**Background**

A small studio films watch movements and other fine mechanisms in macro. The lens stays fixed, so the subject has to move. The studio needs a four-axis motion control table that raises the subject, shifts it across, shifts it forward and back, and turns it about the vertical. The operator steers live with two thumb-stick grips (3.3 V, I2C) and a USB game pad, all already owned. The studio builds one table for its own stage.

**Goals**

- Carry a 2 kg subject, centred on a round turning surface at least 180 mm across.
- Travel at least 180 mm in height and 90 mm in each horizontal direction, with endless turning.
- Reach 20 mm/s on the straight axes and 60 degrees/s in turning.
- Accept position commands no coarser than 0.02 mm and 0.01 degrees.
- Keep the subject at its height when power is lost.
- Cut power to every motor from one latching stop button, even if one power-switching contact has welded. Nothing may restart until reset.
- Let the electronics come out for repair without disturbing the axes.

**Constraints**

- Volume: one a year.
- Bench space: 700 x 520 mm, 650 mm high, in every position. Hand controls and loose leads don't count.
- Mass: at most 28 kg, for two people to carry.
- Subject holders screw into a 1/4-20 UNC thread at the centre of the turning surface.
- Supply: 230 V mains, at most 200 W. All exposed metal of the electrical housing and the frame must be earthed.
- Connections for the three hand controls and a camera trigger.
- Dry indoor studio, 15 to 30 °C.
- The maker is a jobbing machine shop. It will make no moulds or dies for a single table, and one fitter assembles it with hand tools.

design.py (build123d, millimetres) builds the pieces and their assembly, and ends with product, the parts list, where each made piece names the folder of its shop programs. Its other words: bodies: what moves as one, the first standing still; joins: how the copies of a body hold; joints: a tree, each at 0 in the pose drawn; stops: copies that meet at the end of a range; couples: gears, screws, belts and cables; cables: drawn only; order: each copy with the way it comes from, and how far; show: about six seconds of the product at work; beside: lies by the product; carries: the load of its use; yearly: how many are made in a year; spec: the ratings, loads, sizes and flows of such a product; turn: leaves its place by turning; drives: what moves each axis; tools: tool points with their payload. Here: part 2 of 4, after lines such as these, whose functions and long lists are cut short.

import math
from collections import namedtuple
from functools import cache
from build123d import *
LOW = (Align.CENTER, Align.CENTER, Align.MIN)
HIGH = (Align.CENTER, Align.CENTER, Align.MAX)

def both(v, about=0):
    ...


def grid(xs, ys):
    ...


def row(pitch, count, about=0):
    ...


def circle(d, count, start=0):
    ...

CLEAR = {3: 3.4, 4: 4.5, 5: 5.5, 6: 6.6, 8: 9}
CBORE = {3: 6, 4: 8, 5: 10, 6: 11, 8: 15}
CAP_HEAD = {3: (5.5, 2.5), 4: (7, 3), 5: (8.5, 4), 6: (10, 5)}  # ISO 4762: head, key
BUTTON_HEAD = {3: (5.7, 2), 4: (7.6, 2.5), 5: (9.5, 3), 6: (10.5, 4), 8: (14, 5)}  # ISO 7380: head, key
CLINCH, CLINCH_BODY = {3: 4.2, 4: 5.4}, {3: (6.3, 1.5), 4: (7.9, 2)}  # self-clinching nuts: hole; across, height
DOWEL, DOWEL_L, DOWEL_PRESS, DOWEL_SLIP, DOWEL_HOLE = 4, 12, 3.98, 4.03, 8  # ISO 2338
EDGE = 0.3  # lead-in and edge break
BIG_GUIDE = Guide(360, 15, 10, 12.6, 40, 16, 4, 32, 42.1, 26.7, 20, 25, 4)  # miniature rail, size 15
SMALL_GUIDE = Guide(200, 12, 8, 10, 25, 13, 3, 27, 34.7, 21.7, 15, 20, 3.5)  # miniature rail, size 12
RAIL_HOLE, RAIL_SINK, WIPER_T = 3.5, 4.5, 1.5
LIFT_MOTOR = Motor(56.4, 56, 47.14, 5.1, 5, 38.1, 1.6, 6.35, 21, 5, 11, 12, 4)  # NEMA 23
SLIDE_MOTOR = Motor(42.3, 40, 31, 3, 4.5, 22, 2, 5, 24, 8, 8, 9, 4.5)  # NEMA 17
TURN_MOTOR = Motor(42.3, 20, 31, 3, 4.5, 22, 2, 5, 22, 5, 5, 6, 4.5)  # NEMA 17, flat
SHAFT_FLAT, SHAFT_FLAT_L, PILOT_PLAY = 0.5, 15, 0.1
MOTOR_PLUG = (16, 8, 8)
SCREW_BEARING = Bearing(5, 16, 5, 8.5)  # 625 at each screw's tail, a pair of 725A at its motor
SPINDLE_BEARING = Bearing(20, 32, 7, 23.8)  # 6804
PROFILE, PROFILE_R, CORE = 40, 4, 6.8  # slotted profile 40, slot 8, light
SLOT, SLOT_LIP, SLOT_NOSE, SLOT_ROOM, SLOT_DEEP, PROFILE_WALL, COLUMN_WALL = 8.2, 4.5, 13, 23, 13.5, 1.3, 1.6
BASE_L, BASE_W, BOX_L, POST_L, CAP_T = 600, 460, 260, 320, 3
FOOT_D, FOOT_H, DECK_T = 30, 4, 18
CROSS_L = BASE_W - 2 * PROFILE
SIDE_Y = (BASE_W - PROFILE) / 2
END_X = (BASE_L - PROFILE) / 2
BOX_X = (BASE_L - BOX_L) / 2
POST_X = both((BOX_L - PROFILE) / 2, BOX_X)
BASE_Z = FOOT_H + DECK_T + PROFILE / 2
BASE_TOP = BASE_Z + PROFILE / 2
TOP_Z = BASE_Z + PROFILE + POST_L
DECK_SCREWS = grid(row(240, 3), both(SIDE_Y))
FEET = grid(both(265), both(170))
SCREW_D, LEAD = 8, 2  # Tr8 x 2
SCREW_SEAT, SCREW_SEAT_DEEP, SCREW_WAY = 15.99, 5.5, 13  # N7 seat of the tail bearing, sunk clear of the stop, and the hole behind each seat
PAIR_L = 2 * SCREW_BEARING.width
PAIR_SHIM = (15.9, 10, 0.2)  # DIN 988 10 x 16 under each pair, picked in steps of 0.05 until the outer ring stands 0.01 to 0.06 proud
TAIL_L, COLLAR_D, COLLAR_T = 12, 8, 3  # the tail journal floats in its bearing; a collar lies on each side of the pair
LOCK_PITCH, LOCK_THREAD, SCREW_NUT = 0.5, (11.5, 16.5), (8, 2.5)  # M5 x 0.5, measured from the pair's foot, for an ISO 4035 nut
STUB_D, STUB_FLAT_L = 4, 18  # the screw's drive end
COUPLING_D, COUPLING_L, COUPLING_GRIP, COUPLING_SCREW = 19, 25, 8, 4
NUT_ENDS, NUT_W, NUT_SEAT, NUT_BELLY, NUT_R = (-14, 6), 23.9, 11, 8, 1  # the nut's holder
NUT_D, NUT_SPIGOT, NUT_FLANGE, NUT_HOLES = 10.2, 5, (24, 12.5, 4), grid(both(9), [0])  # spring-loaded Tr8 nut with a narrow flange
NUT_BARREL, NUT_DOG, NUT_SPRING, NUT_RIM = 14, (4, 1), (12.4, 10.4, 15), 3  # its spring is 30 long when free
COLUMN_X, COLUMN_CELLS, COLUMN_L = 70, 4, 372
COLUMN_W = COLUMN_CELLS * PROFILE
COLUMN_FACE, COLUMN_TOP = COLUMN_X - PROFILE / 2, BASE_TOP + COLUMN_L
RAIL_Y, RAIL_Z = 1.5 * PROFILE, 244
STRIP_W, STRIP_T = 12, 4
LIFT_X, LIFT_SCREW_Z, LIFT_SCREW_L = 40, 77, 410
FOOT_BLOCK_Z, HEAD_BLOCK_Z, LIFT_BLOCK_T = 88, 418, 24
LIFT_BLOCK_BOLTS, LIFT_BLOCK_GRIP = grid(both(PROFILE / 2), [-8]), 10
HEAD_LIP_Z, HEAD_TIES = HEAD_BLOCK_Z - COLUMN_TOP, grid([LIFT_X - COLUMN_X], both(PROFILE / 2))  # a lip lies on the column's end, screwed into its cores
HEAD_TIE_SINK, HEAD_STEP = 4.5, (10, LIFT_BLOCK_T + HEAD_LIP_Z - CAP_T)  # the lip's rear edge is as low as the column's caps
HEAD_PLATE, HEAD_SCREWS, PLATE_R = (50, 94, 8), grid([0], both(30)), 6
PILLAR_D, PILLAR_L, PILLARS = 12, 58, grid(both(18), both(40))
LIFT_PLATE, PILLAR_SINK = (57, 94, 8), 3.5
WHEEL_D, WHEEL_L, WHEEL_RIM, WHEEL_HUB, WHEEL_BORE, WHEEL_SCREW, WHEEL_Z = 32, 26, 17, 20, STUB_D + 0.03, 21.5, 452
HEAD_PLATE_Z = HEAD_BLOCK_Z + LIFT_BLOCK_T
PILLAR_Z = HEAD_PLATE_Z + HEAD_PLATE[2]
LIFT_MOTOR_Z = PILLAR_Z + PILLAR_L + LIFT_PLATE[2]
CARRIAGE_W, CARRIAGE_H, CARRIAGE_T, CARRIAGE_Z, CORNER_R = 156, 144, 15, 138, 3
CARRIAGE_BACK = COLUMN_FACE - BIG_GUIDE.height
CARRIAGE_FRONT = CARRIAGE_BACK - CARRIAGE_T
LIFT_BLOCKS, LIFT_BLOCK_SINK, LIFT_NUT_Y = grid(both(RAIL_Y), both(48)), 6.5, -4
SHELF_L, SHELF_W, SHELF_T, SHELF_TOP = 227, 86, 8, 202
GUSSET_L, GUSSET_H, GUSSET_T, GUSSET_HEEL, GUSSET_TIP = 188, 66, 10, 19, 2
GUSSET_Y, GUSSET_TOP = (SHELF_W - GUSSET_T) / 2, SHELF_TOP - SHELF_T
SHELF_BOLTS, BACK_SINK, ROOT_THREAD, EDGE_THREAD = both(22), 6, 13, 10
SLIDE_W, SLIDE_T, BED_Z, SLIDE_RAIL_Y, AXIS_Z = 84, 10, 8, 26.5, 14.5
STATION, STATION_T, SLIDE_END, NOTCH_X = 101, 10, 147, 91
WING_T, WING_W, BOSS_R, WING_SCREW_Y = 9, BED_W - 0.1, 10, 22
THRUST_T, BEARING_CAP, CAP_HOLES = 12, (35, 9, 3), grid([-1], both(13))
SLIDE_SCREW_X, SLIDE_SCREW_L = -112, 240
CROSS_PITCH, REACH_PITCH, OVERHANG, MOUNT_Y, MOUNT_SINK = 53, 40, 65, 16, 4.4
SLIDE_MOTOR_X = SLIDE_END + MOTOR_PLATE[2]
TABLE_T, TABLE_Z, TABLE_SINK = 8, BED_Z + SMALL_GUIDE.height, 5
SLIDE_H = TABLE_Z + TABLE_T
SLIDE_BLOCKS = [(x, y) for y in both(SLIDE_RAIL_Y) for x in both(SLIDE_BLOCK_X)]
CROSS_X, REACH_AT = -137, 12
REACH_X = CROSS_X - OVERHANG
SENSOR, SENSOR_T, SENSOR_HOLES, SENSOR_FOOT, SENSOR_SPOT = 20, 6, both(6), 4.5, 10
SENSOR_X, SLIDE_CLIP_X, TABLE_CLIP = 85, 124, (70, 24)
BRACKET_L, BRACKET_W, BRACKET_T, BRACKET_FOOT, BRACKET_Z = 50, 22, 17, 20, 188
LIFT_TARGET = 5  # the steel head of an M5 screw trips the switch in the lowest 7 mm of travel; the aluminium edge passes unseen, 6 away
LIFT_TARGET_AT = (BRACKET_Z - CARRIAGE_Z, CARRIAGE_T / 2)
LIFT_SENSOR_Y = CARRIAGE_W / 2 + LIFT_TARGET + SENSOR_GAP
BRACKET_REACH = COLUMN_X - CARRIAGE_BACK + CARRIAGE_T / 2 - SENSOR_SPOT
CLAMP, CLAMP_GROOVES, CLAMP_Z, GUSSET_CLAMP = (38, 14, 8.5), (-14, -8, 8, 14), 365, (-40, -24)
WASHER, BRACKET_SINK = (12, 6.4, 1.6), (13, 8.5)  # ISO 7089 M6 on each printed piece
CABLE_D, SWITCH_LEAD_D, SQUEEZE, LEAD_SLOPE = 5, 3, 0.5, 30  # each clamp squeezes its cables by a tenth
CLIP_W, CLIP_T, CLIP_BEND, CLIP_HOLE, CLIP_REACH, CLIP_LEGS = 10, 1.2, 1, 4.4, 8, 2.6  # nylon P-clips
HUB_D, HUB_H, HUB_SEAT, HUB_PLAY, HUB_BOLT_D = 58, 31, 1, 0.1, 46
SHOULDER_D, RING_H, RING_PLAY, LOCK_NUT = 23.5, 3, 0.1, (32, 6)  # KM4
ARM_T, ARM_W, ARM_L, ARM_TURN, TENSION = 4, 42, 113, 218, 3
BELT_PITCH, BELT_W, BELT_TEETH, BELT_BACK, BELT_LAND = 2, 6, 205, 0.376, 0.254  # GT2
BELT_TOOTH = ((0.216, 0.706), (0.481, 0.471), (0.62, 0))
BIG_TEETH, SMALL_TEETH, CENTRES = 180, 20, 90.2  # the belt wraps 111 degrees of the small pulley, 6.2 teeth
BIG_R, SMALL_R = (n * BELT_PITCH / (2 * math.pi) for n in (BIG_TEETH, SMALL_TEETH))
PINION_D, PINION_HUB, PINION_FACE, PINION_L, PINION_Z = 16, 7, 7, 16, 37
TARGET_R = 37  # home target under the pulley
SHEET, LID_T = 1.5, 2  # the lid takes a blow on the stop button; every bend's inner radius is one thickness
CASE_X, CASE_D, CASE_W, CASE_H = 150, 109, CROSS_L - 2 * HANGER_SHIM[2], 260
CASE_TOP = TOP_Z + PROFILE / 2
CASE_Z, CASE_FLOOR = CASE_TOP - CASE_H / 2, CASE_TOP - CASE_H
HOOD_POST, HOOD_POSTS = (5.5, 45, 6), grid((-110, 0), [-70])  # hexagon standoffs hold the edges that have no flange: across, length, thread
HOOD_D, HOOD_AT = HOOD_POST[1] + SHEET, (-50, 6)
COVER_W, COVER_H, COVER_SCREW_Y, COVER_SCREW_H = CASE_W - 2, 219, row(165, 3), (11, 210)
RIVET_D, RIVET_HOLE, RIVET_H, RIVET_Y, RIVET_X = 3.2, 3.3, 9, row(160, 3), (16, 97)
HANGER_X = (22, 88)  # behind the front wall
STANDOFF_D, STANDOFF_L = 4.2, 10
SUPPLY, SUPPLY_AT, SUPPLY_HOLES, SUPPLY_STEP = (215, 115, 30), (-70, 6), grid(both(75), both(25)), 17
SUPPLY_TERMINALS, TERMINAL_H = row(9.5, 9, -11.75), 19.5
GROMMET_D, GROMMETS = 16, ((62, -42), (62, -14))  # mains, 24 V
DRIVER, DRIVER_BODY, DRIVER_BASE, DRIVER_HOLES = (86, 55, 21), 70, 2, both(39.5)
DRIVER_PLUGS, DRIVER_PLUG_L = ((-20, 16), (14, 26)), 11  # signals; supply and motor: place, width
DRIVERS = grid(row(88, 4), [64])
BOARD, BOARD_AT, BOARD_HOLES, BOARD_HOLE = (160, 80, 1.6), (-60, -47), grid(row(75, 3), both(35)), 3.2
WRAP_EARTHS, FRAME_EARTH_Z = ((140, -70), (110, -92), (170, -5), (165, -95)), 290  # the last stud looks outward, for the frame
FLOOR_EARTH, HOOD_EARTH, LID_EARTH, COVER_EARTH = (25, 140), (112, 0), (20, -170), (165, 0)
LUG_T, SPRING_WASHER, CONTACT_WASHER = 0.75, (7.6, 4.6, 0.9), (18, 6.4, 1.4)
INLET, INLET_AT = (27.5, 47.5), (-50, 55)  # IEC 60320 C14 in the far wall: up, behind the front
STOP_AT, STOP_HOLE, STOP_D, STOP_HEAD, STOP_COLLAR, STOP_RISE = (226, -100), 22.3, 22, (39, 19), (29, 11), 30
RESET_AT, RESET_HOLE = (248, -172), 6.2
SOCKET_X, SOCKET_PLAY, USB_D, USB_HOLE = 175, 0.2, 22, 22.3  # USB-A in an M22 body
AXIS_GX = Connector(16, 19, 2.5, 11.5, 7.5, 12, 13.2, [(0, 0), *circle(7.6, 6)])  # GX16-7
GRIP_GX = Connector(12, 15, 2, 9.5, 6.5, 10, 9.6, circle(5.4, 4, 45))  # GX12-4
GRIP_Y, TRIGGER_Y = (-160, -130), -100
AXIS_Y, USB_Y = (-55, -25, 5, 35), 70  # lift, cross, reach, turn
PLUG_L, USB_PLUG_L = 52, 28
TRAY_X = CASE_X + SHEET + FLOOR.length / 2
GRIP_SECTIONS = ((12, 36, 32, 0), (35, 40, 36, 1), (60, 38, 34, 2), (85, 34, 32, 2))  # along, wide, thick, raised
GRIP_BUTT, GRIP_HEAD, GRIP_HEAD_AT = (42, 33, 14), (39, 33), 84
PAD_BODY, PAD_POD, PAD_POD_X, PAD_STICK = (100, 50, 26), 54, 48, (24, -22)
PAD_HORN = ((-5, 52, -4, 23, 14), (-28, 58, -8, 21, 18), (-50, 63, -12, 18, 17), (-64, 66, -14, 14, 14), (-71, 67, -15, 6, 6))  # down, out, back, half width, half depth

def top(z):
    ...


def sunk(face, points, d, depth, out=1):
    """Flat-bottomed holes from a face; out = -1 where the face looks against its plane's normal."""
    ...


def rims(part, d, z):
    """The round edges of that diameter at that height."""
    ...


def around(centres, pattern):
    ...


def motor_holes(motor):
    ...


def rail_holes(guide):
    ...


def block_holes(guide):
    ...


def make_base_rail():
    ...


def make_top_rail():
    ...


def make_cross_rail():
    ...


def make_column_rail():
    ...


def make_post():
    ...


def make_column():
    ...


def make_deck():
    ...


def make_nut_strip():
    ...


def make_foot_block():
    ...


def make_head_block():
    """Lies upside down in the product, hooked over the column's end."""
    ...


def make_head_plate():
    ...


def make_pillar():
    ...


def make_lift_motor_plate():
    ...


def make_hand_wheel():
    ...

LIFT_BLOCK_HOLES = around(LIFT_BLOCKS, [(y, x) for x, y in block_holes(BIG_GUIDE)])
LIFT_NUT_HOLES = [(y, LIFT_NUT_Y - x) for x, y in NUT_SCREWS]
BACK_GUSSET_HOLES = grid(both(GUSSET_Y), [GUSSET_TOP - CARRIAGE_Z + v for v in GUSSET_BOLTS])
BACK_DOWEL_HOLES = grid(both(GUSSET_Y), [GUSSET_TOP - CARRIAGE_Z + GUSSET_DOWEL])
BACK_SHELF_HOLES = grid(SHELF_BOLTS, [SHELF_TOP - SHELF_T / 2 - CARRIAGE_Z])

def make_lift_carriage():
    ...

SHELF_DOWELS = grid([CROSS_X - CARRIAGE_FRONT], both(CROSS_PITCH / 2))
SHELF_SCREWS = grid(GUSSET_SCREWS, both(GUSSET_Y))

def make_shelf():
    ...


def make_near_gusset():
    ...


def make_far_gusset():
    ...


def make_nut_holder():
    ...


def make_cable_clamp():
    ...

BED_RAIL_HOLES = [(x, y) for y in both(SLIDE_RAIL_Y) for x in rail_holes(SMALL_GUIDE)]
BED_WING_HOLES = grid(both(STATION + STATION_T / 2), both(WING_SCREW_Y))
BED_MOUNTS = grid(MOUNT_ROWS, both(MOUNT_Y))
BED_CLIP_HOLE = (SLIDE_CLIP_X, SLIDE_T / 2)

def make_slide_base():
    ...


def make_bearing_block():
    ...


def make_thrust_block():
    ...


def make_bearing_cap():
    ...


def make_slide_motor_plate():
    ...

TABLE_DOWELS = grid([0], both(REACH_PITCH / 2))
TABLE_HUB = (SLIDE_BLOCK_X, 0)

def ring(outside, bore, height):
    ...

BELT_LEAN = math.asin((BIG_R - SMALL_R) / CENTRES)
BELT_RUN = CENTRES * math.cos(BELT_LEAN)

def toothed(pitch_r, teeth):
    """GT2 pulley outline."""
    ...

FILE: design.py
# ---------------------------------------------------------------- bought: fasteners
def hexagon(face, across, depth, mode=Mode.ADD):
    with BuildSketch(face) as outline:
        RegularPolygon(across / 2, 6, major_radius=False)
    extrude(outline.sketch, amount=depth, dir=face.z_dir, mode=mode)


def shank(d, length):
    with BuildPart() as part:
        Cylinder(d / 2, length, align=HIGH)
        chamfer(rims(part, d, -length), min(0.12 * d, 0.6))
    return part.part


@cache
def make_cap_screw(d, length):
    head, key = CAP_HEAD[d]
    with BuildPart() as screw:
        Cylinder(head / 2, d, align=LOW)
        chamfer(rims(screw, head, d), 0.1 * d)
        add(shank(d, length))
        hexagon(top(d), key, -0.55 * d, Mode.SUBTRACT)
    return screw.part


@cache
def make_button_screw(d, length):
    head, key = BUTTON_HEAD[d]
    height = 0.55 * d
    with BuildPart() as screw:
        with BuildSketch(Plane.XZ):
            with BuildLine():
                Polyline((0.24 * head, height), (0, height), (0, 0), (head / 2, 0), (head / 2, 0.15 * height))
                RadiusArc((0.24 * head, height), (head / 2, 0.15 * height), 0.6 * head)
            make_face()
        revolve(axis=Axis.Z)
        add(shank(d, length))
        hexagon(top(height), key, -0.6 * height, Mode.SUBTRACT)
    return screw.part


@cache
def make_flat_screw(d, length):
    with BuildPart() as screw:
        Cone(d / 2, 1.12 * d, 0.62 * d, align=HIGH)
        add(shank(d, length))
        hexagon(top(0), BUTTON_HEAD[d][1], -0.44 * d, Mode.SUBTRACT)
    return screw.part


@cache
def make_set_screw(d, length):
    with BuildPart() as screw:
        add(shank(d, length))
        hexagon(top(0), d / 2, -min(0.4 * length, 2), Mode.SUBTRACT)
    return screw.part


@cache
def make_nut(d, across, height):
    with BuildPart() as nut:
        hexagon(top(0), across, height)
        Hole(d / 2)
    return nut.part


@cache
def make_pin(d, length):
    with BuildPart() as pin:
        Cylinder(d / 2, length, align=LOW)
        chamfer(pin.edges().filter_by(GeomType.CIRCLE), 0.1 * d)
    return pin.part


@cache
def make_stud(d, length):
    with BuildPart() as stud:
        Cylinder(d / 2, length, align=LOW)
        chamfer(rims(stud, d, length), 0.12 * d)
    return stud.part


SLOT_NUT_L, SLOT_NUT_T, SLOT_NUT_RIB = 16, 6.4, 1.2


@cache
def make_slot_nut(d):
    side = [(4.35, -SLOT_NUT_T), (6.75, -4), (6.75, 0), (3.9, 0), (3.9, SLOT_NUT_RIB)]
    with BuildPart() as nut:
        with BuildSketch(Plane.YZ):
            Polygon(*side, *[(-x, y) for x, y in reversed(side)], align=None)
        extrude(amount=SLOT_NUT_L / 2, both=True)
        Hole(d / 2)
    return nut.part


@cache
def make_clinch_nut(d):
    across, height = CLINCH_BODY[d]
    with BuildPart() as nut:
        Cylinder(across / 2, height, align=LOW)
        Cylinder(CLINCH[d] / 2, 0.9, align=HIGH)
        Hole(d / 2)
    return nut.part


def make_hood_post():
    across, length, stud = HOOD_POST
    with BuildPart() as post:
        hexagon(top(0), across, length)
        add(shank(3, stud))
        sunk(top(length), [(0, 0)], 3, stud)
    return post.part


def make_insert():
    with BuildPart() as insert:
        Cylinder(2, 4, align=HIGH)
        Hole(1.5)
    return insert.part


@cache
def make_rivet(grip):
    r = RIVET_D / 2
    with BuildPart() as rivet:
        with BuildSketch(Plane.XZ):
            with BuildLine():
                Polyline((1, 1.3), (1, 0.4), (0, 0.4), (0, -grip - RIVET_D), (r, -grip - RIVET_D), (2.3, -grip - 1),
                         (2.3, -grip), (r, -grip), (r, 0), (3.35, 0), (3.35, 0.45))
                RadiusArc((1, 1.3), (3.35, 0.45), 6)
            make_face()
        revolve(axis=Axis.Z)
    return rivet.part


def make_end_cap():
    with BuildPart() as cap:
        with BuildSketch():
            RectangleRounded(PROFILE, PROFILE, PROFILE_R)
        extrude(amount=CAP_T)
        fillet(cap.edges().group_by(Axis.Z)[-1], 1)
        add(shank(CORE + 0.08, 8))
    return cap.part


def make_foot():
    with BuildPart() as foot:
        Cone(0.42 * FOOT_D, FOOT_D / 2, FOOT_H, align=HIGH)
    return foot.part


# ---------------------------------------------------------------- bought: guides and drives
def rail_bar(guide, length, play=0):
    w, n, h = guide.rail_w / 2 + play, guide.waist / 2 + play, guide.rail_h
    side = [(w, 0), (w, 0.45 * h), (n, 0.58 * h), (n, 0.68 * h), (w, 0.8 * h), (w, 0.95 * h + play), (w - 0.05 * h, h + play)]
    with BuildPart() as bar:
        with BuildSketch(Plane.YZ):
            Polygon(*side, *[(-x, y) for x, y in reversed(side)], align=None)
        extrude(amount=length / 2, both=True)
    return bar.part


def make_rail(guide):
    with BuildPart() as rail:
        add(rail_bar(guide, guide.length))
        with Locations(*[(x, 0, guide.rail_h) for x in rail_holes(guide)]):
            CounterBoreHole(RAIL_HOLE / 2, CBORE[3] / 2, RAIL_SINK)
    return rail.part


def make_ball_block(guide):
    height = guide.height - guide.gap
    with BuildPart() as block:
        with Locations((0, 0, guide.gap)):
            Box(guide.steel, guide.width, height, align=LOW)
            Box(guide.block - 2 * WIPER_T, 0.97 * guide.width, 0.95 * height, align=LOW)  # end caps
            Box(guide.block, 0.93 * guide.width, 0.9 * height, align=LOW)  # wipers
        add(rail_bar(guide, guide.block, 0.15), mode=Mode.SUBTRACT)
        sunk(top(guide.height), block_holes(guide), 3, guide.deep)
    return block.part


def ball_track(bearing, play=0):
    pitch, ball = (bearing.outside + bearing.bore) / 2, (bearing.outside - bearing.bore) / 4 + 2 * play
    with BuildPart() as track:
        with BuildSketch(Plane.XZ):
            with Locations((pitch / 2, bearing.width / 2)):
                Rectangle(ball, ball)
        revolve(axis=Axis.Z)
    return track.part


def make_inner_ring(bearing):
    with BuildPart() as inner:
        add(ring(bearing.inner, bearing.bore, bearing.width))
        add(ball_track(bearing, 0.02), mode=Mode.SUBTRACT)
    return inner.part


def make_outer_ring(bearing):
    shield = bearing.outside - (bearing.inner - bearing.bore)
    with BuildPart() as outer:
        add(ring(bearing.outside, bearing.inner + 0.1, bearing.width))
        add(ball_track(bearing))
        sunk(top(bearing.width), [(0, 0)], shield, 0.3)
        sunk(top(0), [(0, 0)], shield, 0.3, -1)
    return outer.part


LeadScrew = namedtuple("LeadScrew", "length pair")  # pair: from the tail to the foot of the bearing pair
LIFT_SCREW = LeadScrew(LIFT_SCREW_L, HEAD_PLATE_Z - PAIR_L - LIFT_SCREW_Z)
SLIDE_SCREW = LeadScrew(SLIDE_SCREW_L, STATION + THRUST_T - PAIR_L - SLIDE_SCREW_X)


def make_lead_screw(screw):
    """Sold with both ends machined."""
    stub = screw.pair + LOCK_THREAD[1]
    with BuildPart() as shaft:
        add(make_pin(STUB_D, screw.length))
        add(make_pin(SCREW_BEARING.bore, stub))
        with Locations((0, 0, TAIL_L)):
            Cylinder(SCREW_D / 2, screw.pair - COLLAR_T - TAIL_L, align=LOW)
        with Locations((STUB_D - SHAFT_FLAT, 0, screw.length)):
            Box(STUB_D, STUB_D, min(STUB_FLAT_L, screw.length - stub - 1), align=HIGH, mode=Mode.SUBTRACT)
    return shaft.part


NUT_END = NUT_FLANGE[2] + NUT_SPRING[2] + NUT_RIM


def make_lead_nut():
    """Body and follower. Dogs keep the follower from turning, and the spring presses it on the thread's other flank, so that wear leaves no backlash."""
    (length, width, thick), (wide, deep) = NUT_FLANGE, NUT_DOG
    with BuildPart() as nut:
        with BuildSketch():
            SlotOverall(length, width)
        extrude(amount=thick)
        with Locations((0, 0, -NUT_SPIGOT)):
            Cylinder(NUT_D / 2, NUT_SPIGOT + NUT_BARREL, align=LOW)
        with BuildSketch(top(NUT_BARREL)):
            Circle(NUT_D / 2)
            Rectangle(2 * NUT_D, wide, mode=Mode.INTERSECT)
        extrude(amount=deep)
        with Locations((0, 0, NUT_END)):
            Cylinder(NUT_D / 2, NUT_END - NUT_BARREL - deep, align=HIGH)
            Cylinder(NUT_SPRING[0] / 2, NUT_RIM, align=HIGH)
            Hole(SCREW_D / 2)
        sunk(top(thick), NUT_HOLES, CLEAR[3], thick)
    return nut.part


COUPLING_HOLES = (COUPLING_SCREW, COUPLING_L - COUPLING_SCREW)


def make_coupling(motor):
    with BuildPart() as coupling:
        add(ring(COUPLING_D, STUB_D + 0.04, COUPLING_L))
        sunk(top(COUPLING_L), [(0, 0)], motor.shaft + 0.04, COUPLING_GRIP)
        sunk(top(COUPLING_L - COUPLING_GRIP), [(0, 0)], motor.shaft + 1, COUPLING_L - 2 * COUPLING_GRIP)
        for k, z in enumerate(row(2, 5, COUPLING_L / 2)):  # the slits that let it bend
            with Locations(Rot(0, 0, 180 * k) * Pos(0, 3, z)):
                Box(COUPLING_D, COUPLING_D, 0.5, mode=Mode.SUBTRACT)
        sunk(Plane.YZ.offset(COUPLING_D / 2), grid([0], COUPLING_HOLES), 4, COUPLING_D / 2)
    return coupling.part


def motor_slice(motor, start, length):
    """A length of the body; behind a flange with through holes its corners are cut away for the screw heads."""
    with BuildPart() as body:
        with BuildSketch(top(-start)) as outline:
            Rectangle(motor.side, motor.side)
            chamfer(outline.vertices(), motor.corner)
            if start and motor.hole > 3:
                with PolarLocations(motor.holes / math.sqrt(2) + 10, 4, 45):
                    SlotCenterToCenter(20, 9.6, mode=Mode.SUBTRACT)
        extrude(amount=-length)
    return body.part


def make_motor_caps(motor):
    with BuildPart() as caps:
        add(motor_slice(motor, 0, motor.front))
        add(motor_slice(motor, 1, motor.cap - 1))
        Cylinder(motor.pilot / 2, motor.boss, align=LOW)
        sunk(top(motor.boss), [(0, 0)], motor.shaft + 0.2, motor.boss + motor.front - 1)
        sunk(top(0), motor_holes(motor), motor.hole, motor.deep)
        add(motor_slice(motor, motor.length - motor.rear, motor.rear))
    return caps.part


def make_motor_stator(motor):
    return motor_slice(motor, motor.cap, motor.length - motor.cap - motor.rear)


def make_motor_shaft(motor):
    with BuildPart() as shaft:
        with Locations((0, 0, motor.out)):
            Cylinder(motor.shaft / 2, motor.out + motor.front - 1.2, align=HIGH)
        chamfer(rims(shaft, motor.shaft, motor.out), EDGE)
        with Locations((motor.shaft - SHAFT_FLAT, 0, motor.out)):
            Box(motor.shaft, motor.shaft, SHAFT_FLAT_L, align=HIGH, mode=Mode.SUBTRACT)
    return shaft.part


@cache
def make_motor_plug():
    length, width, height = MOTOR_PLUG
    with BuildPart() as plug:
        Box(length, width, height / 2, align=LOW)
        Box(length - 2, width - 1.5, height, align=LOW)
        Box(4, width, height, align=LOW)  # key
    return plug.part


def make_pinion():
    with BuildPart() as pinion:
        Cylinder(PINION_D / 2, PINION_HUB + 1, align=LOW)
        extrude(toothed(SMALL_R, SMALL_TEETH), amount=PINION_L)
        with Locations((0, 0, PINION_L)):
            Cylinder(PINION_D / 2, 1, align=HIGH)
        Hole(TURN_MOTOR.shaft / 2)
        sunk(Plane.YZ.offset(PINION_D / 2), [(0, PINION_HUB / 2)], 3, PINION_D / 2)
    return pinion.part


def belt_point(s, h):
    """The point s along the pitch line, clockwise from where it leaves the large pulley, and h outside it."""
    a, wrap = BELT_LEAN, SMALL_R * (math.pi - 2 * BELT_LEAN)
    if s < BELT_RUN:
        return (BIG_R + h) * math.sin(a) + s * math.cos(a), (BIG_R + h) * math.cos(a) - s * math.sin(a)
    if (s := s - BELT_RUN) < wrap:
        t = math.pi / 2 - a - s / SMALL_R
        return CENTRES + (SMALL_R + h) * math.cos(t), (SMALL_R + h) * math.sin(t)
    if (s := s - wrap) < BELT_RUN:
        return CENTRES + (SMALL_R + h) * math.sin(a) - s * math.cos(a), -(SMALL_R + h) * math.cos(a) - s * math.sin(a)
    t = a - math.pi / 2 - (s - BELT_RUN) / BIG_R
    return (BIG_R + h) * math.cos(t), (BIG_R + h) * math.sin(t)


def make_belt():
    tooth = [(-u, depth) for u, depth in reversed(BELT_TOOTH)] + list(BELT_TOOTH)
    (ax, ay), (bx, by) = belt_point(0, BELT_BACK), belt_point(BELT_RUN, BELT_BACK)
    with BuildPart() as belt:
        with BuildLine() as back:
            Line((ax, ay), (bx, by))
            ThreePointArc((bx, by), (CENTRES + SMALL_R + BELT_BACK, 0), (bx, -by))
            Line((bx, -by), (ax, -ay))
            ThreePointArc((ax, -ay), (-BIG_R - BELT_BACK, 0), (ax, ay))
        teeth = Wire.make_polygon([belt_point((k + 0.5) * BELT_PITCH + u, -BELT_LAND - depth) for k in range(BELT_TEETH) for u, depth in tooth])
        extrude(Face(back.wire(), [teeth]), amount=BELT_W, dir=(0, 0, 1))
    return belt.part


def make_lock_nut():
    d, height = LOCK_NUT
    with BuildPart() as nut:
        add(ring(d, SPINDLE_BEARING.bore, height))
        chamfer(rims(nut, d, height), 2)
        with PolarLocations(d / 2, 4):
            Box(4, 4, height, align=LOW, mode=Mode.SUBTRACT)
    return nut.part


# ---------------------------------------------------------------- bought: electrics
def make_home_switch():
    """Flat inductive switch; it looks out of its face z = 0."""
    with BuildPart() as switch:
        with BuildSketch():
            with Locations((0, SENSOR / 2 - SENSOR_FOOT)):
                RectangleRounded(SENSOR, SENSOR, 1.5)
        extrude(amount=SENSOR_T)
        sunk(top(SENSOR_T), grid(SENSOR_HOLES, [0]), 3.2, SENSOR_T)
        sunk(top(0), [(0, SENSOR_SPOT)], 8, 0.2, -1)
    return switch.part


def make_cable_clip(d):
    """The cable runs along y over the origin."""
    loop, bend, screw = (d + CLIP_T) / 2, CLIP_BEND + CLIP_T / 2, d / 2 + CLIP_REACH
    lower, upper, end = CLIP_T / 2, CLIP_LEGS - CLIP_T / 2, screw + CLIP_W / 2
    fall = math.degrees(math.asin((lower + loop - upper - bend) / (loop + bend)))
    knee = (loop + bend) * math.cos(math.radians(fall))
    with BuildPart() as clip:
        with BuildLine(Plane.XZ) as band:
            Line((end, lower), (0, lower))
            CenterArc((0, lower + loop), loop, -90, -270 - fall)
            CenterArc((knee, upper + bend), bend, 180 - fall, 90 + fall)
            Line((knee, upper), (end, upper))
        with BuildSketch(Plane.YZ.offset(end)):
            Rectangle(CLIP_W, CLIP_T, align=(Align.CENTER, Align.MIN))
        sweep(path=band.line)
        sunk(top(CLIP_LEGS), [(screw, 0)], CLIP_HOLE, CLIP_LEGS)
        fillet(clip.edges().filter_by(Axis.Z).group_by(Axis.X)[-1], 0.4 * CLIP_W)
    return clip.part


TERMINAL_X = SUPPLY[0] / 2 - SUPPLY_STEP / 2


def make_supply():
    length, width, height = SUPPLY
    with BuildPart() as supply:
        with Locations((-SUPPLY_STEP / 2, 0)):
            Box(length - SUPPLY_STEP, width, height, align=LOW)
        Box(length, width, 1.5, align=LOW)
        with Locations((TERMINAL_X - 1, SUPPLY_TERMINALS[4])):
            Box(SUPPLY_STEP - 2, 87, TERMINAL_H - 2.5, align=LOW)
            with GridLocations(0, 9.5, 1, 10):
                Box(SUPPLY_STEP - 2, 1.5, height - 5, align=LOW)
        with Locations(*grid([TERMINAL_X], SUPPLY_TERMINALS)):
            Cylinder(3.3, TERMINAL_H, align=LOW)
        sunk(top(height), grid(row(16, 12, -SUPPLY_STEP / 2), row(16, 6)), 8, 2)
        sunk(top(0), SUPPLY_HOLES, 4, 4, -1)
    return supply.part


def make_driver():
    length, width, height = DRIVER
    with BuildPart() as driver:
        Box(length, width, DRIVER_BASE, align=LOW)
        Box(DRIVER_BODY, width, height, align=LOW)
        with Locations((0, 0, height)):
            with GridLocations(7, 0, 9, 1):  # cooling ribs
                Box(3, width, 6, mode=Mode.SUBTRACT)
        sunk(top(DRIVER_BASE), grid(DRIVER_HOLES, [0]), CLEAR[3], DRIVER_BASE)
    return driver.part


def make_driver_plugs():
    with BuildPart() as plugs:
        for x, width in DRIVER_PLUGS:
            y = -(DRIVER[1] + DRIVER_PLUG_L) / 2
            with Locations((x, y, DRIVER[2] / 2)):
                Box(width, DRIVER_PLUG_L, 11)
            sunk(top(DRIVER[2] / 2 + 5.5), grid(row(3.81, width // 4, x), [y]), 2.6, 2)
    return plugs.part


INLET_DEEP, INLET_TABS = 32, ((-4, 17.5), (4, 17.5), (0, -11.5))  # live and neutral behind the switch, earth


def make_inlet():
    width, height = INLET
    with BuildPart() as inlet:
        with BuildSketch():
            RectangleRounded(31, 51.5, 2)
        extrude(amount=3)
        with BuildSketch():
            RectangleRounded(width - 0.4, height - 0.4, 2.3)
        extrude(amount=8 - INLET_DEEP)
        with BuildSketch(top(3)):
            with Locations((0, -13.5)):
                Polygon((-12.3, -8.3), (12.3, -8.3), (12.3, 3.3), (7.3, 8.3), (-7.3, 8.3), (-12.3, 3.3), align=None)
        extrude(amount=-16.5, mode=Mode.SUBTRACT)
        with Locations((-7, -15.5, -14), (7, -15.5, -14), (0, -11.5, -14)):
            Box(2, 4, 15.5, align=LOW)
        with Locations(*[(x, y, -INLET_DEEP) for x, y in INLET_TABS]):
            Box(0.8, 4.8, 9, align=LOW)
        with Locations((0, 14, 3)):
            Box(19.2, 13, 8, mode=Mode.SUBTRACT)  # the rocker's well
        with BuildSketch(top(3)):  # the fuse drawer's seam
            Rectangle(24, 8)
            Rectangle(23, 7, mode=Mode.SUBTRACT)
        extrude(amount=-1.5, mode=Mode.SUBTRACT)
        with BuildSketch(Plane.XZ):  # snaps
            Polygon((width / 2 - 0.5, -SHEET - 7), (width / 2 + 0.6, -SHEET - 0.1), (width / 2 - 0.5, -SHEET - 0.1), align=None)
            mirror(about=Plane.YZ)
        extrude(amount=4, both=True)
    return inlet.part


def make_inlet_rocker():
    with BuildPart() as rocker:
        with BuildSketch(Plane.XZ.offset(-14)):
            Polygon((-8.8, -1), (8.8, -1), (8.8, 6.5), (0, 3.8), (-8.8, 3.8), align=None)
        extrude(amount=6.3, both=True)
    return rocker.part


def make_grommet():
    outside, bore, flange = 21, 12, 2
    with BuildPart() as grommet:
        with Locations((0, 0, flange / 2), (0, 0, -SHEET - flange / 2)):
            Cylinder(outside / 2, flange)
        fillet(grommet.edges(), 0.4 * flange)
        Cylinder(GROMMET_D / 2, SHEET, align=HIGH)
        Hole(bore / 2)
        fillet(rims(grommet, bore, flange) + rims(grommet, bore, -SHEET - flange), 0.2 * flange)
    return grommet.part


LUG_L, LUG_BARREL = 17, 4.3


def make_lug(d):
    with BuildPart() as lug:
        with BuildSketch():
            Circle(d)
            Rectangle(LUG_L - 6, 3, align=(Align.MIN, Align.CENTER))
            Circle(d / 2 + 0.15, mode=Mode.SUBTRACT)
        extrude(amount=LUG_T)
        with BuildSketch(Plane.YZ.offset(LUG_L)):
            with Locations((0, LUG_BARREL / 2 + 0.1)):
                Circle(LUG_BARREL / 2)
        extrude(amount=-9)
    return lug.part


def make_spring_washer():
    outside, _, thick = SPRING_WASHER
    with BuildPart() as washer:
        add(ring(*SPRING_WASHER))
        with Locations(Location((outside / 2, 0, thick / 2), (30, 0, 0))):
            Box(outside / 2, 0.3, 4 * thick, mode=Mode.SUBTRACT)
    return washer.part


STOP_DEEP, STOP_BLOCK, STOP_CONTACTS = 47, 38, both(5.5)  # a contact for each relay's coil


def make_stop_body():
    with BuildPart() as body:
        Cylinder(STOP_COLLAR[0] / 2, STOP_COLLAR[1], align=LOW)
        Cylinder(STOP_D / 2, 13, align=HIGH)
    return body.part


def make_stop_head():
    d, height = STOP_HEAD
    with BuildPart() as head:
        with Locations((0, 0, STOP_RISE)):
            Cylinder(d / 2, height, align=HIGH)
        fillet(rims(head, d, STOP_RISE), 4)
        fillet(rims(head, d, STOP_RISE - height), 1.5)
    return head.part


def make_stop_contacts():
    with BuildPart() as contacts:
        with Locations((0, 0, -13)):
            Box(29, 29, 6, align=HIGH)
        with Locations(*[(x, 0, -13) for x in STOP_CONTACTS]):
            Box(10, STOP_BLOCK, STOP_DEEP - 13, align=HIGH)
    return contacts.part


RESET_DEEP = 14


def make_reset_switch():
    with BuildPart() as switch:
        Box(7.9, 13.2, 9.7, align=HIGH)
        with GridLocations(0, 4.7, 1, 3):
            Box(2, 0.8, RESET_DEEP, align=HIGH)
        Cylinder(3, 7, align=LOW)
        Cone(1.1, 1.5, 14, align=LOW)
        fillet(switch.edges().group_by(Axis.Z)[-1], 1)
    return switch.part


def make_socket(gx):
    with BuildPart() as socket:
        Cylinder(gx.flange / 2, gx.seat, align=HIGH)
        Cylinder(gx.thread / 2, gx.back, align=HIGH)
        Cylinder(gx.thread / 2, gx.front, align=LOW)
        sunk(top(gx.front), [(0, 0)], gx.bore, gx.front - 1)
        with Locations((0, gx.bore / 2, 1)):
            Box(2.2, 1.2, gx.front, align=LOW, mode=Mode.SUBTRACT)  # keyway
        with Locations(*[(x, y, -gx.cups) for x, y in gx.pins]):
            Cylinder(0.5, gx.cups + gx.front - 2, align=LOW)  # pins with their solder cups
    return socket.part


PLUG_RING_Z, PLUG_THREAD, PLUG_NECK = 4.5, 1.5, 5.5  # the ring's start; the ends of its thread and of the ring, past the socket's mouth


def make_plug(gx):
    sleeve, body, neck = gx.bore / 2 - 0.15, gx.flange / 2 - 0.5, gx.front + PLUG_NECK
    with BuildPart() as plug:
        with BuildSketch(Plane.XZ):
            Polygon((0, 1), (sleeve, 1), (sleeve, neck), (body, neck), (body, 34), (0.75 * body, 40), (0.55 * body, PLUG_L), (0, PLUG_L), align=None)
        revolve(axis=Axis.Z)
        with Locations((0, sleeve - 0.05, 1)):
            Box(1.8, 0.9, gx.front - 1.5, align=LOW)  # key
        sunk(top(1), gx.pins, 1.06, gx.front - 1, -1)
    return plug.part


def make_plug_ring(gx):
    with BuildPart() as collar:
        with Locations((0, 0, PLUG_RING_Z)):
            Cylinder(gx.flange / 2, gx.front + PLUG_NECK - PLUG_RING_Z, align=LOW)
        chamfer(collar.edges().filter_by(GeomType.CIRCLE), 0.5)
        Cylinder(gx.thread / 2, gx.front + PLUG_THREAD, align=LOW, mode=Mode.SUBTRACT)
        Hole(gx.bore / 2 - 0.1)
    return collar.part


USB_FRONT, USB_BACK = 11.5, 18


def make_usb_socket():
    with BuildPart() as socket:
        Cylinder(13, 2.5, align=HIGH)
        Cylinder(9, USB_BACK, align=HIGH)
        Cylinder(USB_D / 2, USB_FRONT, align=LOW)
        with Locations((0, 0, USB_FRONT)):
            Box(12, 4.5, 12, align=HIGH, mode=Mode.SUBTRACT)
    return socket.part


def make_usb_plug():
    with BuildPart() as plug:
        with BuildSketch():
            RectangleRounded(16, 8, 2)
        extrude(amount=USB_PLUG_L)
        Box(12, 4.5, 12, align=HIGH)
    return plug.part


@cache
def make_hand_grip():
    """A one-hand controller along x from its butt, with the thumb stick on top of its head."""
    width, thick, length = GRIP_BUTT
    d, height = GRIP_HEAD
    with BuildPart() as butt:
        with BuildSketch(Plane.YZ):
            RectangleRounded(width, thick, 10)
        extrude(amount=length)
        fillet(butt.edges().filter_by(Plane.YZ), 4)
        sunk(Plane.YZ, [(0, 3)], 13, 8, -1)
    with BuildPart() as head:
        Cylinder(d / 2, height)
        fillet(head.edges().filter_by(GeomType.CIRCLE), 8)
        Cylinder(3, height / 2 + 3, align=LOW)
        with Locations((0, 0, height / 2 + 2)):
            Cylinder(7, 2.5, align=LOW)
    with BuildPart() as grip:
        for x, wide, deep, raised in GRIP_SECTIONS:
            with BuildSketch(Plane.YZ.offset(x)):
                with Locations((0, raised)):
                    RectangleRounded(wide, deep - 3, 11)
        loft()
        add(butt.part)
        add(Location((GRIP_HEAD_AT, 0, 4), (0, -10, 0)) * head.part)
    return grip.part


def make_game_pad():
    """Its face looks along z, and its horns hang toward -y."""
    length, width, thick = PAD_BODY
    with BuildPart() as half:
        with Locations((PAD_POD_X, 2)):
            Cylinder(PAD_POD / 2, thick + 4)
        fillet(half.edges().filter_by(GeomType.CIRCLE), 6)
        for y, x, z, wide, deep in PAD_HORN:
            with BuildSketch(Plane.XZ.offset(-y)):
                with Locations((x, z)):
                    Ellipse(wide, deep - 0.5)
        loft()
        with Locations(PAD_STICK):  # thumb stick
            Cylinder(15, thick + 2)
            Cylinder(4, thick / 2 + 10, align=LOW)
            with Locations((0, 0, thick / 2 + 9)):
                Cylinder(9, 4, align=LOW)
        with Locations(*around([(PAD_POD_X, 2)], circle(24, 4))):  # buttons
            Cylinder(4.5, thick / 2 + 5, align=LOW)
        with Locations((PAD_POD_X, PAD_POD / 2 + 1)):  # shoulder keys
            Box(20, 10, 16)
    with BuildPart() as pad:
        Box(length, width, thick)
        fillet(pad.edges().filter_by(Axis.X), 7)
        with Locations((0, 7)):
            Box(40, 22, thick / 2 + 1, align=LOW)  # touch pad
        add(half.part)
        add(half.part.mirror(Plane.YZ))
    return pad.part


# ---------------------------------------------------------------- places
X, Y, Z = (1, 0, 0), (0, 1, 0), (0, 0, 1)
NX, NY, NZ = (-1, 0, 0), (0, -1, 0), (0, 0, -1)
FLIP = Rot(180, 0, 0)


def at(origin, x=X, z=Z):
    return Plane(origin, x_dir=x, z_dir=z).location


def on(frame, points, z=0, turn=Location()):
    """Places at the points of a frame's plane, z above it."""
    return [frame * Pos(x, y, z) * turn for x, y in points]


def end_of(bar, end, reach):
    """Looking out of one end of a bar, so far from its middle."""
    return bar * at((end * reach, 0, 0), Z, (end, 0, 0))


def leaning(butt, turn, lean, roll):
    return Pos(butt) * Rot(0, 0, turn) * Rot(0, -lean, 0) * Rot(roll, 0, 0)


def radial(r, z):
    """A set screw that comes in along x, with its top at radius r."""
    return at((r, 0, z), Z, X)


DECK = Pos(0, 0, FOOT_H + DECK_T) * FLIP
BASE_RAILS = [Pos(0, y, BASE_Z) for y in both(SIDE_Y)]
TOP_RAILS = [Pos(BOX_X, y, TOP_Z) for y in both(SIDE_Y)]
CROSS_RAILS = [at((x, 0, z), Y) for x, z in ((-END_X, BASE_Z), (END_X, BASE_Z), (END_X, TOP_Z))]
COLUMN_RAILS = [at((COLUMN_X, 0, BASE_Z), Y), at((COLUMN_X + PROFILE, 0, TOP_Z), Y, X)]  # under the column, behind its head
POSTS = [at((x, y, BASE_TOP + POST_L / 2), Z, X) for x, y in grid(POST_X, both(SIDE_Y))]
END_SCREWS = [end_of(bar, end, length / 2 + SLOT_LIP)  # 8 N m, which the slots' lips bear
              for bars, length in ((CROSS_RAILS + COLUMN_RAILS, CROSS_L), (POSTS, POST_L)) for bar in bars for end in (-1, 1)]
END_SCREWS += on(Location(), grid([COLUMN_X], both(RAIL_Y)), BASE_TOP - SLOT_LIP, FLIP)
END_CAPS = [end_of(bar, end, length / 2 - CAP_T) for end in (-1, 1) for bars, length in ((BASE_RAILS, BASE_L), (TOP_RAILS, BOX_L)) for bar in bars]
COLUMN_TIES = [at((COLUMN_X + PROFILE / 2, y, TOP_Z), Z, X) for y in both(RAIL_Y)]

LIFT_RAILS = [at((COLUMN_FACE, y, RAIL_Z), Z, NX) for y in both(RAIL_Y)]
LIFT_BOLTS = [at((COLUMN_FACE, y, z + way * v), Z, NX) for z, way in ((FOOT_BLOCK_Z, 1), (HEAD_BLOCK_Z, -1)) for y, v in LIFT_BLOCK_BOLTS]
COLUMN_CAPS = on(Location(), grid([COLUMN_X], both(RAIL_Y)), COLUMN_TOP)
CARRIAGE = at((CARRIAGE_BACK, 0, CARRIAGE_Z), NY, NX)
SHELF = Pos(CARRIAGE_FRONT, 0, GUSSET_TOP)
GUSSETS = [at((CARRIAGE_FRONT, y + GUSSET_T / 2, GUSSET_TOP), X, NY) for y in both(GUSSET_Y)]
BRACKET = at((COLUMN_X, -COLUMN_W / 2 - BRACKET_T, BRACKET_Z), X, NY)
CLAMPS = [*[at((COLUMN_X, COLUMN_W / 2, z), X, Y) for z in (CARRIAGE_Z, CLAMP_Z)],
          at((CARRIAGE_FRONT + GUSSET_CLAMP[0], SHELF_W / 2, GUSSET_TOP + GUSSET_CLAMP[1]), Z, Y)]
SIDE_SEATS = [BRACKET * Pos(0, 0, -BRACKET_SINK[1]), *[clamp * Pos(0, 0, CLAMP[2]) for clamp in CLAMPS]]

SLIDES = [at((CROSS_X, 0, SHELF_TOP), Y), Pos(REACH_X, 0, SHELF_TOP + SLIDE_H)]  # cross, reach
WIRED = (-1, 1)  # the side of each slide that carries its switch and cable
TABLES = [SLIDES[0] * Pos(0, 0, TABLE_Z), SLIDES[1] * Pos(REACH_AT, 0, TABLE_Z)]
AXES = [at((LIFT_X, 0, 0), NX), *[slide * at((0, 0, AXIS_Z), Z, X) for slide in SLIDES]]  # z along each screw, toward its motor
STATIONS = [axis * place for axis, (far, near) in zip(AXES, ((FOOT_BLOCK_Z, HEAD_BLOCK_Z), both(STATION), both(STATION)))
            for place in (Pos(0, 0, far), Pos(0, 0, near) * FLIP)]
TAILS, HEADS = STATIONS[::2], STATIONS[1::2]
PAIRS = [head * FLIP * Pos(0, 0, thick - PAIR_L) for head, thick in zip(HEADS, (LIFT_BLOCK_T, THRUST_T, THRUST_T))]
NUTS = [axis * at((0, 0, z), way, X) for axis, z, way in zip(AXES, (CARRIAGE_Z + LIFT_NUT_Y, 0, REACH_AT), (NZ, Z, Z))]  # the lift stands on its nut's flange

FLANGES = [nut * at((NUT_ENDS[1], 0, 0), Y, X) for nut in NUTS]
COUPLINGS = [axis * Pos(0, 0, end - COUPLING_GRIP) for axis, end in zip(AXES, (LIFT_SCREW_Z + LIFT_SCREW_L, *[SLIDE_SCREW_X + SLIDE_SCREW_L] * 2))]
MOTORS = [axis * Pos(0, 0, z) * FLIP for axis, z in zip(AXES, (LIFT_MOTOR_Z, SLIDE_MOTOR_X, SLIDE_MOTOR_X))]
LIFT_PLUG = Pos(LIFT_X - 6, -18, LIFT_MOTOR_Z + LIFT_MOTOR.length)
SLIDE_PLUGS = [slide * at((SLIDE_MOTOR_X + SLIDE_MOTOR.length - SLIDE_MOTOR.rear / 2, side * SLIDE_MOTOR.side / 2, AXIS_Z), Z, (0, side, 0))
               for slide, side in zip(SLIDES, WIRED)]

HUB = TABLES[1] * Pos(*TABLE_HUB, TABLE_T - HUB_SEAT)
BELT_WAY = HUB * Rot(0, 0, ARM_TURN)
ARM = BELT_WAY * Pos(0, 0, HUB_H)
SPINDLE = BELT_WAY * Rot(0, 0, (90 - math.degrees(BELT_LEAN) + 180 / BIG_TEETH) % (360 / BIG_TEETH))  # its gaps take the belt's teeth
TURN_CASE = ARM * Pos(CENTRES, 0)
TURN_ROTOR = TURN_CASE * Rot(0, 0, (90 - math.degrees(BELT_LEAN + (BELT_PITCH / 2 - BELT_RUN) / SMALL_R)) % (360 / SMALL_TEETH))
PINION = TURN_ROTOR * Pos(0, 0, PINION_Z - HUB_H)
TURN_PLUG = TURN_CASE * at((0, -TURN_MOTOR.side / 2, MOTOR_PLUG[1] / 2 - TURN_MOTOR.length), X, NY)

SENSORS = [at((COLUMN_X - BRACKET_REACH, -LIFT_SENSOR_Y, BRACKET_Z), Z, NY),
           *[slide * at((SENSOR_X, side * SLIDE_W / 2, SENSOR_FOOT), (-side, 0, 0), (0, side, 0)) for slide, side in zip(SLIDES, WIRED)],
           ARM * at((TARGET_R + SENSOR_SPOT, 0, ARM_T + SENSOR_T), NY, NZ)]
SENSOR_HEADS = [SENSORS[0] * FLIP, *[p * Pos(0, 0, SENSOR_T) for p in SENSORS[1:3]], SENSORS[3] * FLIP]
CLIP_SEATS = [*[slide * at((BED_CLIP_HOLE[0], side * SLIDE_W / 2, BED_CLIP_HOLE[1]), NZ, (0, side, 0)) for slide, side in zip(SLIDES, WIRED)],
              TABLES[1] * at((*TABLE_CLIP, TABLE_T), NY)]
CLIPS = [seat * Pos(-CABLE_D / 2 - CLIP_REACH, 0) for seat in CLIP_SEATS]
LEAD_CLIPS = [seat * Rot(0, 0, side * LEAD_SLOPE) * at((SWITCH_LEAD_D / 2 + CLIP_REACH, 0, CLIP_LEGS), NX) for seat, side in zip(CLIP_SEATS, WIRED)]

FRONT = at((CASE_X, 0, CASE_Z), Y, X)
COVER = at((CASE_X + CASE_D, 0, CASE_FLOOR + COVER_H / 2), Y, X)
FLOOR_PLACE, LID_PLACE, HOOD_PLACE = Pos(TRAY_X, 0, CASE_FLOOR), Pos(TRAY_X, 0, CASE_TOP) * FLIP, FRONT * Pos(*HOOD_AT, -HOOD_D)
SIDE_RIVETS = [at((CASE_X + x, side * CASE_W / 2, CASE_FLOOR + RIVET_H), X, (0, side, 0)) for side in (-1, 1) for x in RIVET_X]
HANGERS = [at((CASE_X + x, side * CASE_W / 2, TOP_Z), X, (0, -side, 0)) for side in (-1, 1) for x in HANGER_X]
HANGER_SHIMS = [at((CASE_X + sum(HANGER_X) / 2, side * CASE_W / 2, TOP_Z), (-side, 0, 0), (0, side, 0)) for side in (-1, 1)]
Earth = namedtuple("Earth", "panel stud thick lugs")  # lugs: the name of each, and the angle at which its wire leaves
EARTHS = [
    Earth("Case wrap-1", FRONT * Pos(*WRAP_EARTHS[0]), SHEET, {"inlet": 90, "supply": 160}),
    Earth("Case wrap-1", FRONT * Pos(*WRAP_EARTHS[1]), SHEET, {"to floor": 0, "to hood": 160}),
    Earth("Case wrap-1", FRONT * Pos(*WRAP_EARTHS[2]), SHEET, {"to lid": 90, "to cover": 200}),
    Earth("Case wrap-1", FRONT * Pos(*WRAP_EARTHS[3], SHEET) * FLIP, SHEET, {"to frame": 270}),
    Earth("Case floor-1", FLOOR_PLACE * Pos(*FLOOR_EARTH), SHEET, {"floor": 180}),
    Earth("Supply hood-1", HOOD_PLACE * Pos(*HOOD_EARTH), SHEET, {"hood": 270}),
    Earth("Case lid-1", LID_PLACE * Pos(*LID_EARTH), LID_T, {"lid": 180}),
    Earth("Rear cover-1", COVER * Pos(*COVER_EARTH, SHEET) * FLIP, SHEET, {"cover": 90}),
]
EARTH_LUGS = {name: e.stud * Pos(0, 0, e.thick + k * LUG_T) * Rot(0, 0, e.lugs[name]) for e in EARTHS for k, name in enumerate(e.lugs)}
EARTH_WASHERS = [e.stud * Pos(0, 0, e.thick + len(e.lugs) * LUG_T) for e in EARTHS]
FRAME_EARTH = at((POST_X[0] + PROFILE / 2, SIDE_Y, FRAME_EARTH_Z), NZ, X)
FRAME_LUG = FRAME_EARTH * Pos(0, 0, CONTACT_WASHER[2])
SUPPLY_PLACE = FRONT * Pos(*SUPPLY_AT) * FLIP
DRIVER_PLACES = on(FRONT, DRIVERS, SHEET)
BOARD_PLACE = FRONT * Pos(*BOARD_AT, STANDOFF_L)
INLET_PLACE = at((CASE_X + INLET_AT[1], CASE_W / 2, CASE_Z + INLET_AT[0]), NX, Y)
STOP = Pos(*STOP_AT, CASE_TOP)
RESET = Pos(*RESET_AT, CASE_TOP - LID_T)
SOCKETS, GRIP_SOCKETS = (on(Location(), grid([SOCKET_X], ys), CASE_FLOOR + SHEET, FLIP) for ys in (AXIS_Y, GRIP_Y))
TRIGGER = Pos(SOCKET_X, TRIGGER_Y, CASE_FLOOR + SHEET) * FLIP
USB = Pos(SOCKET_X, USB_Y, CASE_FLOOR + SHEET) * FLIP
GRIPS = [leaning((-255, -297.3, 11.3), 88, 46, 12), leaning((-170, -312.3, 15.1), 108, 34, -21)]
PAD = at((20, -231, 92.6), NY, NX) * Rot(0, 25, 0) * Rot(-22, 0, 0) * Rot(0, 0, -21)

if __name__ == "__main__":
    base_rail, top_rail, cross_rail, column_rail, post = make_base_rail(), make_top_rail(), make_cross_rail(), make_column_rail(), make_post()
    end_cap, foot, nut_strip, pillar, hood_post = make_end_cap(), make_foot(), make_nut_strip(), make_pillar(), make_hood_post()
    nut_holder, lead_nut, nut_spring = make_nut_holder(), make_lead_nut(), ring(*NUT_SPRING)
    slide_screw, thrust_block, bearing_cap, pair_shim = make_lead_screw(SLIDE_SCREW), make_thrust_block(), make_bearing_cap(), ring(*PAIR_SHIM)
    big_rail, big_block, small_rail, small_block = make_rail(BIG_GUIDE), make_ball_block(BIG_GUIDE), make_rail(SMALL_GUIDE), make_ball_block(SMALL_GUIDE)
    slide_base, bearing_block, motor_plate, coupling = make_slide_base(), make_bearing_block(), make_slide_motor_plate(), make_coupling(SLIDE_MOTOR)
    caps, stator, shaft = make_motor_caps(SLIDE_MOTOR), make_motor_stator(SLIDE_MOTOR), make_motor_shaft(SLIDE_MOTOR)
    small_inner, small_outer, big_inner, big_outer = make_inner_ring(SCREW_BEARING), make_outer_ring(SCREW_BEARING), make_inner_ring(SPINDLE_BEARING), make_outer_ring(SPINDLE_BEARING)
    collar, washer, standoff, dowel, insert = ring(COLLAR_D, SCREW_BEARING.bore + 0.04, COLLAR_T), ring(*WASHER), ring(STANDOFF_D, 3, STANDOFF_L), make_pin(DOWEL, DOWEL_L), make_insert()
    home_switch, clamp, clip, lead_clip = make_home_switch(), make_cable_clamp(), make_cable_clip(CABLE_D), make_cable_clip(SWITCH_LEAD_D)
    grommet, lug, spring_washer = make_grommet(), make_lug(4), make_spring_washer()
    driver, driver_plugs, socket, plug, plug_ring = make_driver(), make_driver_plugs(), make_socket(AXIS_GX), make_plug(AXIS_GX), make_plug_ring(AXIS_GX)
    grip_socket, grip_plug, grip_plug_ring = make_socket(GRIP_GX), make_plug(GRIP_GX), make_plug_ring(GRIP_GX)
    assembly = Compound(children=[
        DECK * make_deck(),  # Deck-1
        *[Pos(x, y, FOOT_H) * foot for x, y in FEET],  # Foot
        *[p * make_flat_screw(6, 30) for p in on(DECK, DECK_SCREWS, DECK_T)],  # Deck screw
        *[p * make_slot_nut(6) for p in on(DECK, DECK_SCREWS, -SLOT_LIP)],  # Deck nut
        *[p * base_rail for p in BASE_RAILS],  # Base rail
        *[p * top_rail for p in TOP_RAILS],  # Top rail
        *[p * cross_rail for p in CROSS_RAILS],  # Cross rail
        *[p * column_rail for p in COLUMN_RAILS],  # Column rail
        *[p * post for p in POSTS],  # Post
        *[p * make_button_screw(8, 20) for p in END_SCREWS],  # End screw
        *[p * end_cap for p in END_CAPS],  # End cap
        at((COLUMN_X, 0, BASE_TOP + COLUMN_L / 2), Z, NX) * make_column(),  # Column-1
        *[p * Pos(0, 0, -SLOT_LIP) * make_slot_nut(8) for p in COLUMN_TIES],  # Column nut
        *[p * Pos(0, 0, SLOT_LIP) * make_button_screw(8, 16) for p in COLUMN_TIES],  # Column screw
        *[p * end_cap for p in COLUMN_CAPS],  # Column cap

        *[p * Pos(0, 0, -SLOT_LIP - STRIP_T / 2) * nut_strip for p in LIFT_RAILS],  # Nut strip
        *[p * big_rail for p in LIFT_RAILS],  # Lift rail
        *[p * Pos(x, 0, BIG_GUIDE.rail_h - RAIL_SINK) * make_cap_screw(3, 16) for p in LIFT_RAILS for x in rail_holes(BIG_GUIDE)],  # Lift rail screw
        *[at((COLUMN_FACE, y, CARRIAGE_Z + v), Z, NX) * big_block for y, v in LIFT_BLOCKS],  # Lift ball block
        TAILS[0] * make_foot_block(),  # Foot block-1
        HEADS[0] * make_head_block(),  # Head block-1
        *[p * make_button_screw(8, 20) for p in on(HEADS[0], HEAD_TIES, HEAD_TIE_SINK - LIFT_BLOCK_T, FLIP)],  # Head block screw
        *[p * Pos(0, 0, -SLOT_LIP) * make_slot_nut(6) for p in LIFT_BOLTS],  # Block nut
        *[p * Pos(0, 0, LIFT_BLOCK_GRIP) * make_cap_screw(6, 20) for p in LIFT_BOLTS],  # Block bolt
        AXES[0] * Pos(0, 0, LIFT_SCREW_Z) * make_lead_screw(LIFT_SCREW),  # Lift lead screw-1
        AXES[0] * Pos(0, 0, HEAD_PLATE_Z) * make_head_plate(),  # Head plate-1
        *[p * make_button_screw(5, 16) for p in on(AXES[0], HEAD_SCREWS, PILLAR_Z)],  # Head screw
        AXES[0] * Pos(0, 0, WHEEL_Z) * make_hand_wheel(),  # Hand wheel-1
        AXES[0] * radial(STUB_D / 2 - SHAFT_FLAT + 8, WHEEL_Z + WHEEL_SCREW) * make_set_screw(3, 8),  # Wheel set screw-1
        *[p * pillar for p in on(AXES[0], PILLARS, PILLAR_Z)],  # Pillar
        AXES[0] * Pos(0, 0, PILLAR_Z + PILLAR_L) * make_lift_motor_plate(),  # Lift motor plate-1
        *[p * make_cap_screw(5, 70) for p in on(AXES[0], PILLARS, LIFT_MOTOR_Z - PILLAR_SINK)],  # Pillar screw
        COUPLINGS[0] * make_coupling(LIFT_MOTOR),  # Lift coupling-1
        MOTORS[0] * make_motor_caps(LIFT_MOTOR),  # Lift motor caps-1
        MOTORS[0] * make_motor_stator(LIFT_MOTOR),  # Lift motor stator-1
        MOTORS[0] * make_motor_shaft(LIFT_MOTOR),  # Lift motor shaft-1
        LIFT_PLUG * make_motor_plug(),  # Lift motor plug-1
        *[p * make_cap_screw(5, 12) for p in on(AXES[0], motor_holes(LIFT_MOTOR), LIFT_MOTOR_Z + LIFT_MOTOR.front)],  # Lift motor screw
        CARRIAGE * make_lift_carriage(),  # Lift carriage-1
        CARRIAGE * at((CARRIAGE_W / 2, *LIFT_TARGET_AT), Z, X) * make_cap_screw(LIFT_TARGET, 8),  # Lift target screw-1
        *[p * make_cap_screw(3, 12) for p in on(CARRIAGE, LIFT_BLOCK_HOLES, CARRIAGE_T - LIFT_BLOCK_SINK)],  # Lift carriage screw
        *[p * make_flat_screw(4, 25) for p in on(CARRIAGE, LIFT_NUT_HOLES, CARRIAGE_T)],  # Lift nut screw
        *[p * dowel for p in on(CARRIAGE, BACK_DOWEL_HOLES, CARRIAGE_T - DOWEL_L / 2) + on(SHELF, SHELF_DOWELS, SHELF_T - DOWEL_L / 2) + on(TABLES[0], TABLE_DOWELS, TABLE_T - DOWEL_L / 2)],  # Dowel
        GUSSETS[0] * make_near_gusset(),  # Near gusset-1
        GUSSETS[1] * make_far_gusset(),  # Far gusset-1
        *[p * make_cap_screw(5, 20) for p in on(CARRIAGE, BACK_GUSSET_HOLES, BACK_SINK, FLIP)],  # Gusset bolt
        SHELF * make_shelf(),  # Shelf-1
        *[p * make_cap_screw(4, 20) for p in on(CARRIAGE, BACK_SHELF_HOLES, BACK_SINK, FLIP)],  # Shelf bolt
        *[p * make_flat_screw(4, 16) for p in on(SHELF, SHELF_SCREWS, SHELF_T)],  # Shelf screw

        *[p * Pos(0, 0, -SCREW_SEAT_DEEP) * small_outer for p in TAILS],  # Screw bearing outer
        *[p * Pos(0, 0, -SCREW_SEAT_DEEP) * small_inner for p in TAILS],  # Screw bearing inner
        *[p * Pos(0, 0, -PAIR_SHIM[2]) * pair_shim for p in PAIRS],  # Bearing shim
        *[p * Pos(0, 0, z) * small_outer for p in PAIRS for z in (0, SCREW_BEARING.width)],  # Fixed bearing outer
        *[p * Pos(0, 0, z) * small_inner for p in PAIRS for z in (0, SCREW_BEARING.width)],  # Fixed bearing inner
        *[p * Pos(0, 0, z) * collar for p in PAIRS for z in (-COLLAR_T, PAIR_L)],  # Collar
        *[p * Pos(0, 0, PAIR_L + COLLAR_T) * make_nut(SCREW_BEARING.bore, *SCREW_NUT) for p in PAIRS],  # Screw lock nut
        *[p * nut_holder for p in NUTS],  # Nut holder
        *[p * lead_nut for p in FLANGES],  # Lead nut
        *[p * Pos(0, 0, NUT_FLANGE[2]) * nut_spring for p in FLANGES],  # Lead nut spring
        *[p * make_cap_screw(3, 10) for flange in FLANGES for p in on(flange, NUT_HOLES, NUT_FLANGE[2])],  # Flange screw
        *[p * radial(d / 2 - SHAFT_FLAT + 5, z) * make_set_screw(4, 5) for p, m in zip(COUPLINGS, (LIFT_MOTOR, SLIDE_MOTOR, SLIDE_MOTOR)) for d, z in zip((STUB_D, m.shaft), COUPLING_HOLES)],  # Coupling set screw

        *[p * slide_base for p in SLIDES],  # Slide base
        *[p * make_cap_screw(4, 10) for k, slide in enumerate(SLIDES) for p in on(slide, BED_MOUNTS[4 * k:4 * k + 4], BED_Z - MOUNT_SINK)],  # Slide bolt
        *[p * small_rail for slide in SLIDES for p in on(slide, grid([0], both(SLIDE_RAIL_Y)), BED_Z)],  # Slide rail
        *[p * make_cap_screw(3, 10) for slide in SLIDES for p in on(slide, BED_RAIL_HOLES, BED_Z + SMALL_GUIDE.rail_h - RAIL_SINK)],  # Slide rail screw
        *[p * small_block for table in TABLES for p in on(table, SLIDE_BLOCKS, -SMALL_GUIDE.height)],  # Slide ball block
        *[p * bearing_block for p in TAILS[1:]],  # Bearing block
        *[p * thrust_block for p in HEADS[1:]],  # Thrust block
        *[p * Pos(0, 0, PAIR_L) * bearing_cap for p in PAIRS[1:]],  # Bearing cap
        *[p * make_button_screw(3, 10) for pair in PAIRS[1:] for p in on(pair, CAP_HOLES, PAIR_L + BEARING_CAP[2])],  # Bearing cap screw
        *[p * make_button_screw(4, 16) for slide in SLIDES for p in on(slide, BED_WING_HOLES, BED_Z + WING_T)],  # Bearing block screw
